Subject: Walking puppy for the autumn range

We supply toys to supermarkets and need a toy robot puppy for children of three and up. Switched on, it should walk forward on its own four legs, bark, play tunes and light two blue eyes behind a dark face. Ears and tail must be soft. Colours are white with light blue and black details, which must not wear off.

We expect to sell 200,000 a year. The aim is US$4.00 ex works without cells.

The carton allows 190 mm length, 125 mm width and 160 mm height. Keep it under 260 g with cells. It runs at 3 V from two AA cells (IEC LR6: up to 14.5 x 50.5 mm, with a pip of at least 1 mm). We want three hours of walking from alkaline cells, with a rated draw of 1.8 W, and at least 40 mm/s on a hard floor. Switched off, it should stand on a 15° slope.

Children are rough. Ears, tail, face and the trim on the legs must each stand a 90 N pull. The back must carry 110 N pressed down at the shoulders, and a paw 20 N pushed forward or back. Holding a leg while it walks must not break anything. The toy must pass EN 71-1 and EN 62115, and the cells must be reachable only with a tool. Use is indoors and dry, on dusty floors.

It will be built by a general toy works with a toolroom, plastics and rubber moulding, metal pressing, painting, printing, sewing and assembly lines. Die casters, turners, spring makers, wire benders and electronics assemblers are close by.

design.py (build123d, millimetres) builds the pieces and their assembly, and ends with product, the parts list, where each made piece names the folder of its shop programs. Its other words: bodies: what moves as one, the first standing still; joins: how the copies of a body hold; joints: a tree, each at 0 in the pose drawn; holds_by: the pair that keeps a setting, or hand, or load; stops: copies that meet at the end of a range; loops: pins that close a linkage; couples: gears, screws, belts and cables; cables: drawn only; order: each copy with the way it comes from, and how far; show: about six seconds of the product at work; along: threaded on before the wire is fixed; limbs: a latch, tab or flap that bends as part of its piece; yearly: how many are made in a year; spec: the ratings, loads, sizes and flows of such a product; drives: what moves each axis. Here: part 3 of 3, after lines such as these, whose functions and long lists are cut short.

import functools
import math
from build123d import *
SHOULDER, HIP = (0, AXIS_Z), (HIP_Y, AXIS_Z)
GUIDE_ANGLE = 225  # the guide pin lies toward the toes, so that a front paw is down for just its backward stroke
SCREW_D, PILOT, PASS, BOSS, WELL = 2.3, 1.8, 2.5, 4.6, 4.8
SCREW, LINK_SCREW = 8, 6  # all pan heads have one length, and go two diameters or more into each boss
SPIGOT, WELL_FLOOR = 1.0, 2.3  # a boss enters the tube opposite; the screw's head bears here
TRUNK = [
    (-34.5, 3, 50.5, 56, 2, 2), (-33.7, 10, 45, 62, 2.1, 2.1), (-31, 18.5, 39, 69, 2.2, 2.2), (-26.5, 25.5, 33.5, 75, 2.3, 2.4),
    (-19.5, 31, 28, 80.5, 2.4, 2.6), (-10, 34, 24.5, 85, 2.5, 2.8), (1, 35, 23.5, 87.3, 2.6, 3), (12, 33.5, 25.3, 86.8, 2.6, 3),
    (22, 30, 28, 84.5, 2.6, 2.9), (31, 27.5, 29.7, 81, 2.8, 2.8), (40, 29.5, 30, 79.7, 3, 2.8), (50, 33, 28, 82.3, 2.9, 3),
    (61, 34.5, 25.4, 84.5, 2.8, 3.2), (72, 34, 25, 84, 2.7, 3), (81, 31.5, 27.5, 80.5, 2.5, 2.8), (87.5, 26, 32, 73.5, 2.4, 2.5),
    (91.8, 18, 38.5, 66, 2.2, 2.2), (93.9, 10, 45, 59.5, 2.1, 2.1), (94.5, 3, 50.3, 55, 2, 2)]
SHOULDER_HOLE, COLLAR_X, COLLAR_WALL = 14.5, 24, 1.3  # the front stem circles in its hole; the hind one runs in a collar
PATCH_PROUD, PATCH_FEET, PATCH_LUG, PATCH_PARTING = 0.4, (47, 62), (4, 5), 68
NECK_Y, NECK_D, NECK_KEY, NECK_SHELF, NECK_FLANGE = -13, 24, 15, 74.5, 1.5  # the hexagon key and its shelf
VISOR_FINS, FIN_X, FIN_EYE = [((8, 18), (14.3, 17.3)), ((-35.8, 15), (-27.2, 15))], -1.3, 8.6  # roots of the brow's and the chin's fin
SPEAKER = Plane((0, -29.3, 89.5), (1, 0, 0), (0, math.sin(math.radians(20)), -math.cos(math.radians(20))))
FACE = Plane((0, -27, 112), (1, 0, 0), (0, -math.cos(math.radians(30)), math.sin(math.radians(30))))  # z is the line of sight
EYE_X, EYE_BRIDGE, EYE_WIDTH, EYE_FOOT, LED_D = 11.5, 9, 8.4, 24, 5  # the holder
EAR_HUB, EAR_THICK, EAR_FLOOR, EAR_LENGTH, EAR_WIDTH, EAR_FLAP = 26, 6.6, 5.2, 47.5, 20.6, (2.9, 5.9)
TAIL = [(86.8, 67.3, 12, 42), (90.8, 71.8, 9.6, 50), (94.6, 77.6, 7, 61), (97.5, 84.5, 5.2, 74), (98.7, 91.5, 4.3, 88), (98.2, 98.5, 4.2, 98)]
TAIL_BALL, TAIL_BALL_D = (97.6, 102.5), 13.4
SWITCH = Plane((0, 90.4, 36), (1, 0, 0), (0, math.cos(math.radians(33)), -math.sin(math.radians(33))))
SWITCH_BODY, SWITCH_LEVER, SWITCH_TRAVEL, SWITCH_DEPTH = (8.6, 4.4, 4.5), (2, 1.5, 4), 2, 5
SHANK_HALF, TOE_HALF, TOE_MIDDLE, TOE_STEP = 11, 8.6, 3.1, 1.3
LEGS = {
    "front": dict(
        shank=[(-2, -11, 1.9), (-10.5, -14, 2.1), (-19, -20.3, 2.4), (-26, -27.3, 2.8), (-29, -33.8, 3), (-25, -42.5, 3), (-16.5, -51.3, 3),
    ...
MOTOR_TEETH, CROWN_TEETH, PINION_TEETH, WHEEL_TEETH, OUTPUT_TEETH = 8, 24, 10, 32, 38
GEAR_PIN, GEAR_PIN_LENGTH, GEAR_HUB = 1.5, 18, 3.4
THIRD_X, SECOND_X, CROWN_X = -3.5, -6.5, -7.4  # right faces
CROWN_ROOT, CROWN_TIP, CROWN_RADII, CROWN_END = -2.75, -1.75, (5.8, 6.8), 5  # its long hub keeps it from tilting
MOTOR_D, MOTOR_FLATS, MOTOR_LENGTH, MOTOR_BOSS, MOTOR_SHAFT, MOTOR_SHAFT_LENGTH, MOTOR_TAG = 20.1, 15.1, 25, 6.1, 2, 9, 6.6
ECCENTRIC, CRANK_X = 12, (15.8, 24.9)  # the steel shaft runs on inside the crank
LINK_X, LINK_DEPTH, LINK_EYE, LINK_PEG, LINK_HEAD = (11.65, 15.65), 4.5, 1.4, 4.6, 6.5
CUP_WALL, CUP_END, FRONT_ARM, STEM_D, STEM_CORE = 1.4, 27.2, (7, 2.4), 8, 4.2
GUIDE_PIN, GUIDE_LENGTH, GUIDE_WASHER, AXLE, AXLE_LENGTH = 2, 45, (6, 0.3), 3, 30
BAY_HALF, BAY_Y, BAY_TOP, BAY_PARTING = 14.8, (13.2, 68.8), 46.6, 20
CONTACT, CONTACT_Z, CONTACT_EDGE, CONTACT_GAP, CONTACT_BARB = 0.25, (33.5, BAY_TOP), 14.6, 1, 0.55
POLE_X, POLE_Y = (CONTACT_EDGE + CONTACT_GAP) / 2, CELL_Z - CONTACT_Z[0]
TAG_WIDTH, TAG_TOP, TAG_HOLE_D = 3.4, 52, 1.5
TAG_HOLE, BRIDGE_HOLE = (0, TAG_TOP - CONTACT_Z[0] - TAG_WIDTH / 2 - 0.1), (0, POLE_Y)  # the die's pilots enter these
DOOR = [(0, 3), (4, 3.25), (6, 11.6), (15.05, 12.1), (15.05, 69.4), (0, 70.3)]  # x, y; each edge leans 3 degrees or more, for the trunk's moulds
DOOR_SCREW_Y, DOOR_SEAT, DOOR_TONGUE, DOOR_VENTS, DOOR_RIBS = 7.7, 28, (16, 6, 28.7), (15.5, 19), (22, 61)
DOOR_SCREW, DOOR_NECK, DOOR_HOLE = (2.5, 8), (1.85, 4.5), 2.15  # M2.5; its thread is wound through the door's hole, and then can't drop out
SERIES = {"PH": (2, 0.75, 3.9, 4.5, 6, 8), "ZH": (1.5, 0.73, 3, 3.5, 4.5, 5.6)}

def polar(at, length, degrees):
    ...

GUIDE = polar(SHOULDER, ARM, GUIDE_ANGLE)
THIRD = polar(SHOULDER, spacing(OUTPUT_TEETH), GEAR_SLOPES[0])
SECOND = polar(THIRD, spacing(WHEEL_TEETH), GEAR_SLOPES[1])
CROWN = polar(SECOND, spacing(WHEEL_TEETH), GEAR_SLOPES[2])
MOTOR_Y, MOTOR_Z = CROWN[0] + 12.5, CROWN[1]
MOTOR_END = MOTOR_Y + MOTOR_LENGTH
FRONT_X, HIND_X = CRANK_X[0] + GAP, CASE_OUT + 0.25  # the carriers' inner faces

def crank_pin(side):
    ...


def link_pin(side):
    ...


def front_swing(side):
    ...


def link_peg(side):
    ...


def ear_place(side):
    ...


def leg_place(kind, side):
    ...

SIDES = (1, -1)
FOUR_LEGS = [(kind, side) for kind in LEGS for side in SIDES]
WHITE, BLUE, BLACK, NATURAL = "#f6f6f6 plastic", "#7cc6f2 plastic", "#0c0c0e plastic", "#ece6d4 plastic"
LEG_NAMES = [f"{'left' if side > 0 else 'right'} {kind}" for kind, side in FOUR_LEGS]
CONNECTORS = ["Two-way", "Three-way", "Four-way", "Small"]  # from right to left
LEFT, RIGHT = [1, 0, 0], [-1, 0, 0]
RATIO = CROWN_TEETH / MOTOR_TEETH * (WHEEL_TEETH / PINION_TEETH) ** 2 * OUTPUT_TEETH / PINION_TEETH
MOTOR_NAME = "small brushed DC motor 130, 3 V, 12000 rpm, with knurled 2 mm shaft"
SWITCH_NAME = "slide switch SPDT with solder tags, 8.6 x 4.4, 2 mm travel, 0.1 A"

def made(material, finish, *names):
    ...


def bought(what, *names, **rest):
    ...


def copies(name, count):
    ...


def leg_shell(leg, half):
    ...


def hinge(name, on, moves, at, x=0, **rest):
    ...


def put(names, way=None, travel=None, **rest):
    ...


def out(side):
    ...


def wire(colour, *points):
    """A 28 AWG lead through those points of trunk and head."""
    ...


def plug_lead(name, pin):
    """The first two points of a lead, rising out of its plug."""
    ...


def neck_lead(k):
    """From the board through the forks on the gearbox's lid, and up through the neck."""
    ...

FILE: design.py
def switch_lead(pin, tag):
    """From the board round its left edge, and under the battery box's shelf."""
    y = 73.2 + 1.2 * pin
    return [*plug_lead("switch", pin), (17.3, y, 64.5), (19.6, y, 59), (19.3, y, 50), (16.5, y, 45), (8, y + 2, 44.3), *switch_tag(tag)]


def switch_tag(x):
    return [SWITCH.from_local_coords((x, 0, -SWITCH_DEPTH - SWITCH_BODY[2] - back)) for back in (5, 3)]


def led_leg(side, pole):
    return [FACE.from_local_coords((side * EYE_X, pole * 1.25, EYE_BRIDGE - back)) for back in (7, 4.8)]


def speaker_pad(x):
    return [SPEAKER.from_local_coords((x, -8.9, -back)) for back in (6.5, 3.8)]


TAG = (BAY_Y[1] - CONTACT / 2, CONTACT_Z[0] + TAG_HOLE[1] - TAG_HOLE_D)  # a lead is hooked in the hole, and soldered to the tag below it

product = {
    "name": "Walking robot puppy",
    "yearly": 200000,
    "pieces": {
        **made("ABS", WHITE, "Right trunk shell", "Left trunk shell", "Right head shell", "Left head shell", "Battery box", "Battery door", "Eye holder",
               *[leg_shell(leg, half)[:-2] for leg in LEG_NAMES for half in ("outer", "inner")]),
        **made("ABS", BLUE, "Chest plate", "Flank ring", "Hub cap", "Ear plug", "Switch knob"),
        **made("ABS", BLACK, "Back patch"),
        **made("PC", BLACK, "Visor"),
        **made("TPU", BLUE, "Ear"),
        **made("rubber NR", BLUE, "Tail"),  # 20 MPa: the stalk bears three times a child's pull
        **made("ABS", "#d8c24a plastic", "Gearbox case", "Gearbox lid"),
        **made("acetal (POM)", NATURAL, "Motor pinion", "Crown gear", "Compound gear", "Output gear", "Clutch dog", "Crank", "Side link"),
        **made("PA6", NATURAL, "Front carrier", "Hind carrier", "Hip eccentric"),
        **made("free-cutting steel 11SMnPb30", "steel", "Crank shaft"),
        **made("spring steel", "steel", "Clutch spring"),
        **made("spring steel", "nickel", "Cell spring"),
        **made("steel DC01", "nickel", "Terminal contact", "Bridge contact"),
        **made("FR4", "green", "Sound board"),

        **bought(f"TAPPING {SCREW_D}x{SCREW}", "Trunk screw", "Head screw", "Paw screw", "Ear screw", "Hub screw", "Gearbox screw", "Board screw"),
        **bought(f"washer-head tapping screw {SCREW_D} x {LINK_SCREW}", "Link screw", material="zinc steel", finish="zinc steel", grams=0.38,
                 threads=[{"male": True, "d": SCREW_D, "pitch": -1, "from": [0, 0, 0], "to": [0, 0, -LINK_SCREW]}]),
        **bought("captive pan head screw M2.5 x 8, necked", "Door screw", material="zinc steel", finish="zinc steel", grams=0.38,
                 threads=[{"male": True, "d": DOOR_SCREW[0], "pitch": 0.45, "from": [0, 0, -DOOR_NECK[1]], "to": [0, 0, -DOOR_SCREW[1]]}]),
        **bought("ISO4032 M2.5", "Door nut"),
        **bought("push-on retaining washer for a 2 mm shaft", "Guide washer", material="spring steel", finish="blackened steel", grams=0.05),
        **bought(f"ISO2338 {GEAR_PIN}x{GEAR_PIN_LENGTH}", "Gear pin"),
        **bought(f"ISO2338 {GUIDE_PIN}x{GUIDE_LENGTH}", "Guide pin"),
        **bought(f"ISO2338 {AXLE}x{AXLE_LENGTH}", "Hip axle"),
        **bought("CELL AA", "Cell", grams=23),
        **bought("LED 5", "Eye LED", finish="blue"),
        **bought(MOTOR_NAME, "Motor", material="steel", finish="zinc steel", grams=16.6),
        **bought(MOTOR_NAME, "Motor shaft", material="steel", finish="steel", grams=0.27),
        **bought("toy speaker with film cone, 28 mm, 32 ohm, 0.25 W", "Speaker", material="zinc steel", finish="zinc steel", grams=5.5),
        **bought(SWITCH_NAME, "Switch", material="zinc steel", finish="zinc steel", grams=0.37),
        **bought(SWITCH_NAME, "Switch lever", material="pom", finish="black plastic", grams=0.04),
        **bought("JST PH board socket B2B-PH-K, 2 A", "Two-way socket", material="PA6", finish=NATURAL, grams=0.15),
        **bought("JST PH board socket B3B-PH-K, 2 A", "Three-way socket", material="PA6", finish=NATURAL, grams=0.21),
        **bought("JST PH board socket B4B-PH-K, 2 A", "Four-way socket", material="PA6", finish=NATURAL, grams=0.27),
        **bought("JST ZH board socket B2B-ZR, 1 A", "Small socket", material="PA6", finish=NATURAL, grams=0.07),
        **bought("JST PH plug PHR-2, 2 A", "Two-way plug", material="PA6", finish=NATURAL, grams=0.12),
        **bought("JST PH plug PHR-3, 2 A", "Three-way plug", material="PA6", finish=NATURAL, grams=0.17),
        **bought("JST PH plug PHR-4, 2 A", "Four-way plug", material="PA6", finish=NATURAL, grams=0.22),
        **bought("JST ZH plug ZHR-2, 1 A", "Small plug", material="PA6", finish=NATURAL, grams=0.05),
    },
    "bodies": {
        "trunk": ["Right trunk shell-1"],
        "rotor": ["Motor shaft-1", "Motor pinion-1"],
        "crown gear": ["Crown gear-1"],
        "second gear": ["Compound gear-1"],
        "third gear": ["Compound gear-2"],
        "crank": ["Crank shaft-1", "Output gear-1", "Clutch dog-1", "Clutch spring-1", *copies("Crank", 2), *copies("Hip eccentric", 2)],
        **{f"{leg} leg": [f"{kind.capitalize()} carrier-{k % 2 + 1}", leg_shell(leg, "outer"), leg_shell(leg, "inner"),
                          f"Paw screw-{k + 1}", f"Hub screw-{k + 1}", f"Hub cap-{k + 1}", *([f"Link screw-{k % 2 + 1}"] if kind == "hind" else [])]
           for k, (leg, (kind, side)) in enumerate(zip(LEG_NAMES, FOUR_LEGS))},
        "left link": ["Side link-1"],
        "right link": ["Side link-2"],
        "left ear": ["Ear-1"],
        "right ear": ["Ear-2"],
        "knob": ["Switch lever-1", "Switch knob-1"],
    },
    "joins": [
        ["Motor pinion-1", "Motor shaft-1", "press"],
        ["Switch knob-1", "Switch lever-1", "press"],  # a light grip; its flange keeps it in the rump
        *[[plate, "Battery box-1", "press"] for plate in ("Bridge contact-1", *copies("Terminal contact", 2))],  # barbed
        *[[crank, "Crank shaft-1", "press"] for crank in copies("Crank", 2)],  # barbed
        *[[led, "Eye holder-1", "glue"] for led in copies("Eye LED", 2)],
        *[[f"Flank ring-{k + 1}", f"{leg.split()[0].capitalize()} trunk shell-1", "snap"] for k, leg in enumerate(LEG_NAMES)],
        *[[f"Hub cap-{k + 1}", leg_shell(leg, "outer"), "snap"] for k, leg in enumerate(LEG_NAMES)],
        *[[washer, "Guide pin-1", "press"] for washer in copies("Guide washer", 2)],
        ["Door nut-1", "Battery box-1", "press"],
        ["Cell spring-1", "Bridge contact-1", "solder"],
        ["Cell spring-2", "Terminal contact-2", "solder"],
        *[[f"{kind} socket-1", "Sound board-1", "solder"] for kind in CONNECTORS],
        *[[f"{kind} plug-1", f"{kind} socket-1", "press"] for kind in CONNECTORS],  # friction locks
    ],
    "joints": [
        hinge("crank", "trunk", "crank", SHOULDER),
        hinge("third gear", "trunk", "third gear", THIRD),
        hinge("second gear", "trunk", "second gear", SECOND, SECOND_X + 2),
        hinge("crown gear", "trunk", "crown gear", CROWN, CROWN_ROOT),
        {"name": "rotor", "type": "hinge", "on": "trunk", "moves": "rotor", "at": [0, MOTOR_Y, MOTOR_Z], "axis": [0, 1, 0]},
        *[joint for name, side in zip(("left", "right"), SIDES) for joint in (
            hinge(f"{name} shoulder", "crank", f"{name} front leg", crank_pin(side), side * sum(CRANK_X) / 2),
            hinge(f"{name} link", "crank", f"{name} link", link_pin(side), side * sum(LINK_X) / 2),
            hinge(f"{name} hip", "trunk", f"{name} hind leg", HIP, side * COLLAR_X),
            {"name": f"{name} ear", "type": "hinge", "on": "trunk", "moves": f"{name} ear", "holds_by": "hand",  # it hangs free
             "at": list(Plane(ear_place(side)).offset(EAR_FLOOR - 1).origin), "axis": list(Plane(ear_place(side)).z_dir)})],
        {"name": "switch", "type": "slide", "on": "trunk", "moves": "knob", "at": list(SWITCH.offset(-SWITCH_DEPTH).origin), "axis": LEFT,
         "range": [0, SWITCH_TRAVEL], "holds_by": ["Switch lever-1", "Switch-1"]},
    ],
    "stops": [{"joint": "switch", "at": at, "between": ["Switch lever-1", "Switch-1"]} for at in (0, SWITCH_TRAVEL)],
    "loops": [loop for name, side in zip(("left", "right"), SIDES) for loop in (
        {"between": [f"{name} front leg", "trunk"], "type": "slot", "at": [side * (FRONT_X + FRONT_ARM[1] / 2), *GUIDE], "axis": LEFT,
         "along": [0, *polar((0, 0), 1, GUIDE_ANGLE + front_swing(side))]},
        {"between": [f"{name} link", f"{name} hind leg"], "at": [side * sum(LINK_X) / 2, *link_peg(side)], "axis": LEFT})],
    "couples": [
        {"follows": "third gear", "drive": "crank", "ratio": -OUTPUT_TEETH / PINION_TEETH, "between": ["Compound gear-2", "Output gear-1"]},
        {"follows": "second gear", "drive": "third gear", "ratio": -WHEEL_TEETH / PINION_TEETH, "between": ["Compound gear-1", "Compound gear-2"]},
        {"follows": "crown gear", "drive": "second gear", "ratio": -WHEEL_TEETH / PINION_TEETH, "between": ["Crown gear-1", "Compound gear-1"]},
        {"follows": "rotor", "drive": "crown gear", "ratio": CROWN_TEETH / MOTOR_TEETH, "between": ["Motor pinion-1", "Crown gear-1"]},
    ],
    "limbs": [{"name": "tail", "of": "Tail-1", "box": [[-TAIL_BALL_D, TAIL[0][0], TAIL[3][1]], [TAIL_BALL_D, TAIL_BALL[0] + TAIL_BALL_D, TAIL_BALL[1] + TAIL_BALL_D]],
               "at": [0, *TAIL[3][:2]], "axis": [0, 1, 0], "range": [-15, 15]}],
    # 0.7 mN m at 9,600 rpm through four meshes of 90%; the clutch limits the peak. At the two ends of a leg's swing
    # the eccentric stands in line and the clutch can't slip: there link, carriers and guide pin bear the hand.
    "drives": [{"joint": "crank", "by": ["Motor-1", "Motor shaft-1"], "rated": round(0.0007 * RATIO * 0.9**4, 3), "peak": 0.08, "speed": round(9600 * 6 / RATIO)}],
    # One rail: 3 V from two AA cells in series, through the board's 1.1 A resettable fuse and its 4 A MOSFET. It carries 0.4 A
    # when walking, 0.6 A at the motor's rating, 0.9 A while the clutch slips, and 1.6 A for a moment at each start.
    # Two-way plug: the cells. Small plug: the slide switch, the only stop, works the MOSFET's gate with 30 uA.
    # Three-way plug: the motor, on the outer pins, straight from the rail, with capacitor and diode.
    # Four-way plug: the speaker from the sound chip's transistor (0.13 W), and both eyes from a 3.3 V charge pump that works down to 1.8 V.
    "cables": [
        wire("red", *plug_lead("power", 0), (-11.5, 73.5, 68), (-3, 70.2, 66.5), (5, 69.2, 61), (POLE_X - 0.5, 69.3, 54), (POLE_X, *TAG)),
        wire("black", *plug_lead("power", 1), (-10, 72.6, 66), (-7.3, 70, 62), (-POLE_X + 0.5, 69.3, 54), (-POLE_X, *TAG)),
        wire("green", *switch_lead(0, 0)),
        wire("green", *switch_lead(1, SWITCH_TRAVEL)),
        wire("orange", *plug_lead("motor", 0), (-5.5, 72, 65.2), (-2, 69.8, 62), (0, MOTOR_END + 2.5, MOTOR_Z - MOTOR_TAG)),
        wire("brown", *plug_lead("motor", 2), (-3.5, 72.5, 69), (-2.5, 68.8, 71), (0, MOTOR_END + 2.5, MOTOR_Z + MOTOR_TAG)),
        wire("yellow", *neck_lead(0), (-2, -14, 100), *speaker_pad(-1.4)),
        wire("yellow", *neck_lead(1), (0.5, -14, 100), *speaker_pad(1.4)),
        wire("blue", *neck_lead(2), (3, -13, 105), (9, -21, 111), *led_leg(1, 1)),
        wire("white", *neck_lead(3), (4, -13, 102), (9, -22, 108), *led_leg(1, -1)),
        *[wire(colour, *led_leg(1, pole)[::-1], FACE.from_local_coords((0, pole * 1.25, -2)), *led_leg(-1, pole)) for colour, pole in (("blue", 1), ("white", -1))],
    ],
    "order": [
        {"group": "motor", "steps": [put(["Motor-1", "Motor shaft-1"]), put("Motor pinion-1", (0, -1, 0), 8)]},
        # built upward from the right crank, which stands in a nest; once the washers are on, nothing can slide off
        {"group": "drive", "steps": [
            put("Crank-2"),
            put("Crank shaft-1", LEFT, 10),
            put("Hip eccentric-2", LEFT, 45),
            put("Side link-2", LEFT, 45),
            put("Hind carrier-2", LEFT, 10),
            put("Link screw-2", RIGHT, 10),
            put("Gearbox case-1", LEFT, 45),
            put([*copies("Gear pin", 3), "Hip axle-1"], LEFT, 30),
            *[put(name, LEFT, 35) for name in ("Compound gear-1", "Crown gear-1", "Compound gear-2", "Clutch spring-1", "Output gear-1", "Clutch dog-1",
                                               "@motor", "Gearbox lid-1")],
            put(copies("Gearbox screw", 3), LEFT, 15),
            *[put(name, LEFT, 25) for name in ("Hind carrier-1", "Hip eccentric-1", "Side link-1", "Link screw-1", "Crank-1")],
            put("Guide pin-1", LEFT, 45),
            *[put(f"{name}-{k + 1}", out(side), 15) for k, side in enumerate(SIDES) for name in ("Front carrier", "Guide washer")]]},
        {"group": "bridge", "steps": [put("Bridge contact-1"), put("Cell spring-1", (0, 1, 0), 6)]},
        {"group": "minus", "steps": [put("Terminal contact-2"), put("Cell spring-2", (0, -1, 0), 6)]},
        {"group": "board", "steps": [put("Sound board-1"), put([f"{kind} socket-1" for kind in CONNECTORS], (0, 0, 1), 8)]},
        {"group": "battery box", "steps": [
            put("Battery box-1"),
            put("Door nut-1", (0, 0, 1), 5),
            *[put(name, (0, 0, -1), 28) for name in ("Terminal contact-1", "@minus", "@bridge")],
            put("@board", (0, 0, 1), 10),
            put(copies("Board screw", 2), (0, 0, 1), 15)]},
        {"group": "eyes", "steps": [put("Eye holder-1"), put(copies("Eye LED", 2), -FACE.z_dir, 15)]},
        *[{"group": f"{name} half", "steps": [
            put(f"{name.capitalize()} head shell-1"),
            *[put(f"{piece}-{k + 1}", Plane(ear_place(side)).z_dir, 12) for piece in ("Ear", "Ear plug")],
            put(f"Ear screw-{k + 1}", -Plane(ear_place(side)).z_dir, 12)]} for k, (name, side) in enumerate(zip(("left", "right"), SIDES))],
        {"group": "head", "steps": [
            put("@right half"),
            put("Speaker-1", LEFT, 20),
            put("@eyes", LEFT, 32),
            put("Visor-1", path=[[SPIGOT - FIN_X + 0.1, 0, 0], list(FACE.z_dir * 30)]),
            put("@left half", LEFT, 32),
            put(copies("Head screw", 3), LEFT, 35)]},
        {"group": "switch", "steps": [put(["Switch-1", "Switch lever-1"]), put("Switch knob-1", SWITCH.z_dir, 6)]},
        *[{"group": f"{leg} leg", "steps": [put(leg_shell(leg, "outer")), put(leg_shell(leg, "inner"), out(-side), 15), put(f"Paw screw-{k + 1}", out(-side), 20)]}
          for k, (leg, (kind, side)) in enumerate(zip(LEG_NAMES, FOUR_LEGS))],
        put("Right trunk shell-1"),
        *[put(name, LEFT, 62) for name in ("@switch", "@battery box", "@drive", "Chest plate-1")],
        put("@head", path=[[NECK_D / 2, 0, 0], [0, 0, 25]]),
        *[put(f"{kind} plug-1", path=[[0, 0, SERIES["PH"][-1] - 1.3], [45, 0, 0]]) for kind in CONNECTORS],
        put("Back patch-1", path=[[PATCH_LUG[0], 0, 0], [0, 0, 15]]),
        put("Tail-1", LEFT, 20),
        put("Left trunk shell-1", LEFT, 45),
        put(copies("Trunk screw", 4), LEFT, 40),
        *[put(name, out(side), 22) for k, (leg, (kind, side)) in enumerate(zip(LEG_NAMES, FOUR_LEGS))
          for name in (f"Flank ring-{k + 1}", f"@{leg} leg", f"Hub screw-{k + 1}", f"Hub cap-{k + 1}")],
        put(copies("Cell", 2), (0, 0, -1), 25),
        put("Battery door-1", (0, -1, -0.3), 12, turn={"at": [0, DOOR[-1][1], DOOR_TONGUE[2] - 2], "axis": LEFT, "angle": 14}),
        put("Door screw-1", (0, 0, -1), 12),
    ],
    "show": [
        {"move": {"switch": SWITCH_TRAVEL}, "seconds": 0.4},
        {"light": True, "seconds": 0.4},
        *[{"move": {"crank": -360 * step, "left ear": 15 * sway, "right ear": -15 * sway, "tail": 10 * sway}, "seconds": 0.73, "steady": True}
          for step, sway in enumerate((1, -1, 1, -1, 1, -1, 1, 0), 1)],
    ],
    "spec": {"grams": 200, "volts": 3, "watts": 1.8, "run_hours": 3,
             "loads": [{"on": "Hub cap-1", "newtons": 90, "way": LEFT},
                       {"on": "Ear-1", "newtons": 90, "way": [0, 0, -1], "at": list((ear_place(1) * Pos(0, 8 - EAR_LENGTH, EAR_FLAP[1])).position)},
                       {"on": "Tail-1", "newtons": 90, "way": [0, 0, 1], "at": [0, *TAIL_BALL]},
                       {"on": "Visor-1", "newtons": 90, "way": list(FACE.z_dir)},
                       # a child who leans on its back, or forces a paw
                       {"on": "Left trunk shell-1", "newtons": 110, "way": [0, 0, -1], "at": [1, TRUNK[7][0], TRUNK[7][3]]},
                       *[{"on": leg_shell(f"left {kind}", "outer"), "newtons": 20, "way": [0, 1, 0],
                          "at": list((leg_place(kind, 1) * Pos(TOE_HALF, *leg["toes"])).position)} for kind, leg in LEGS.items()]]},
}
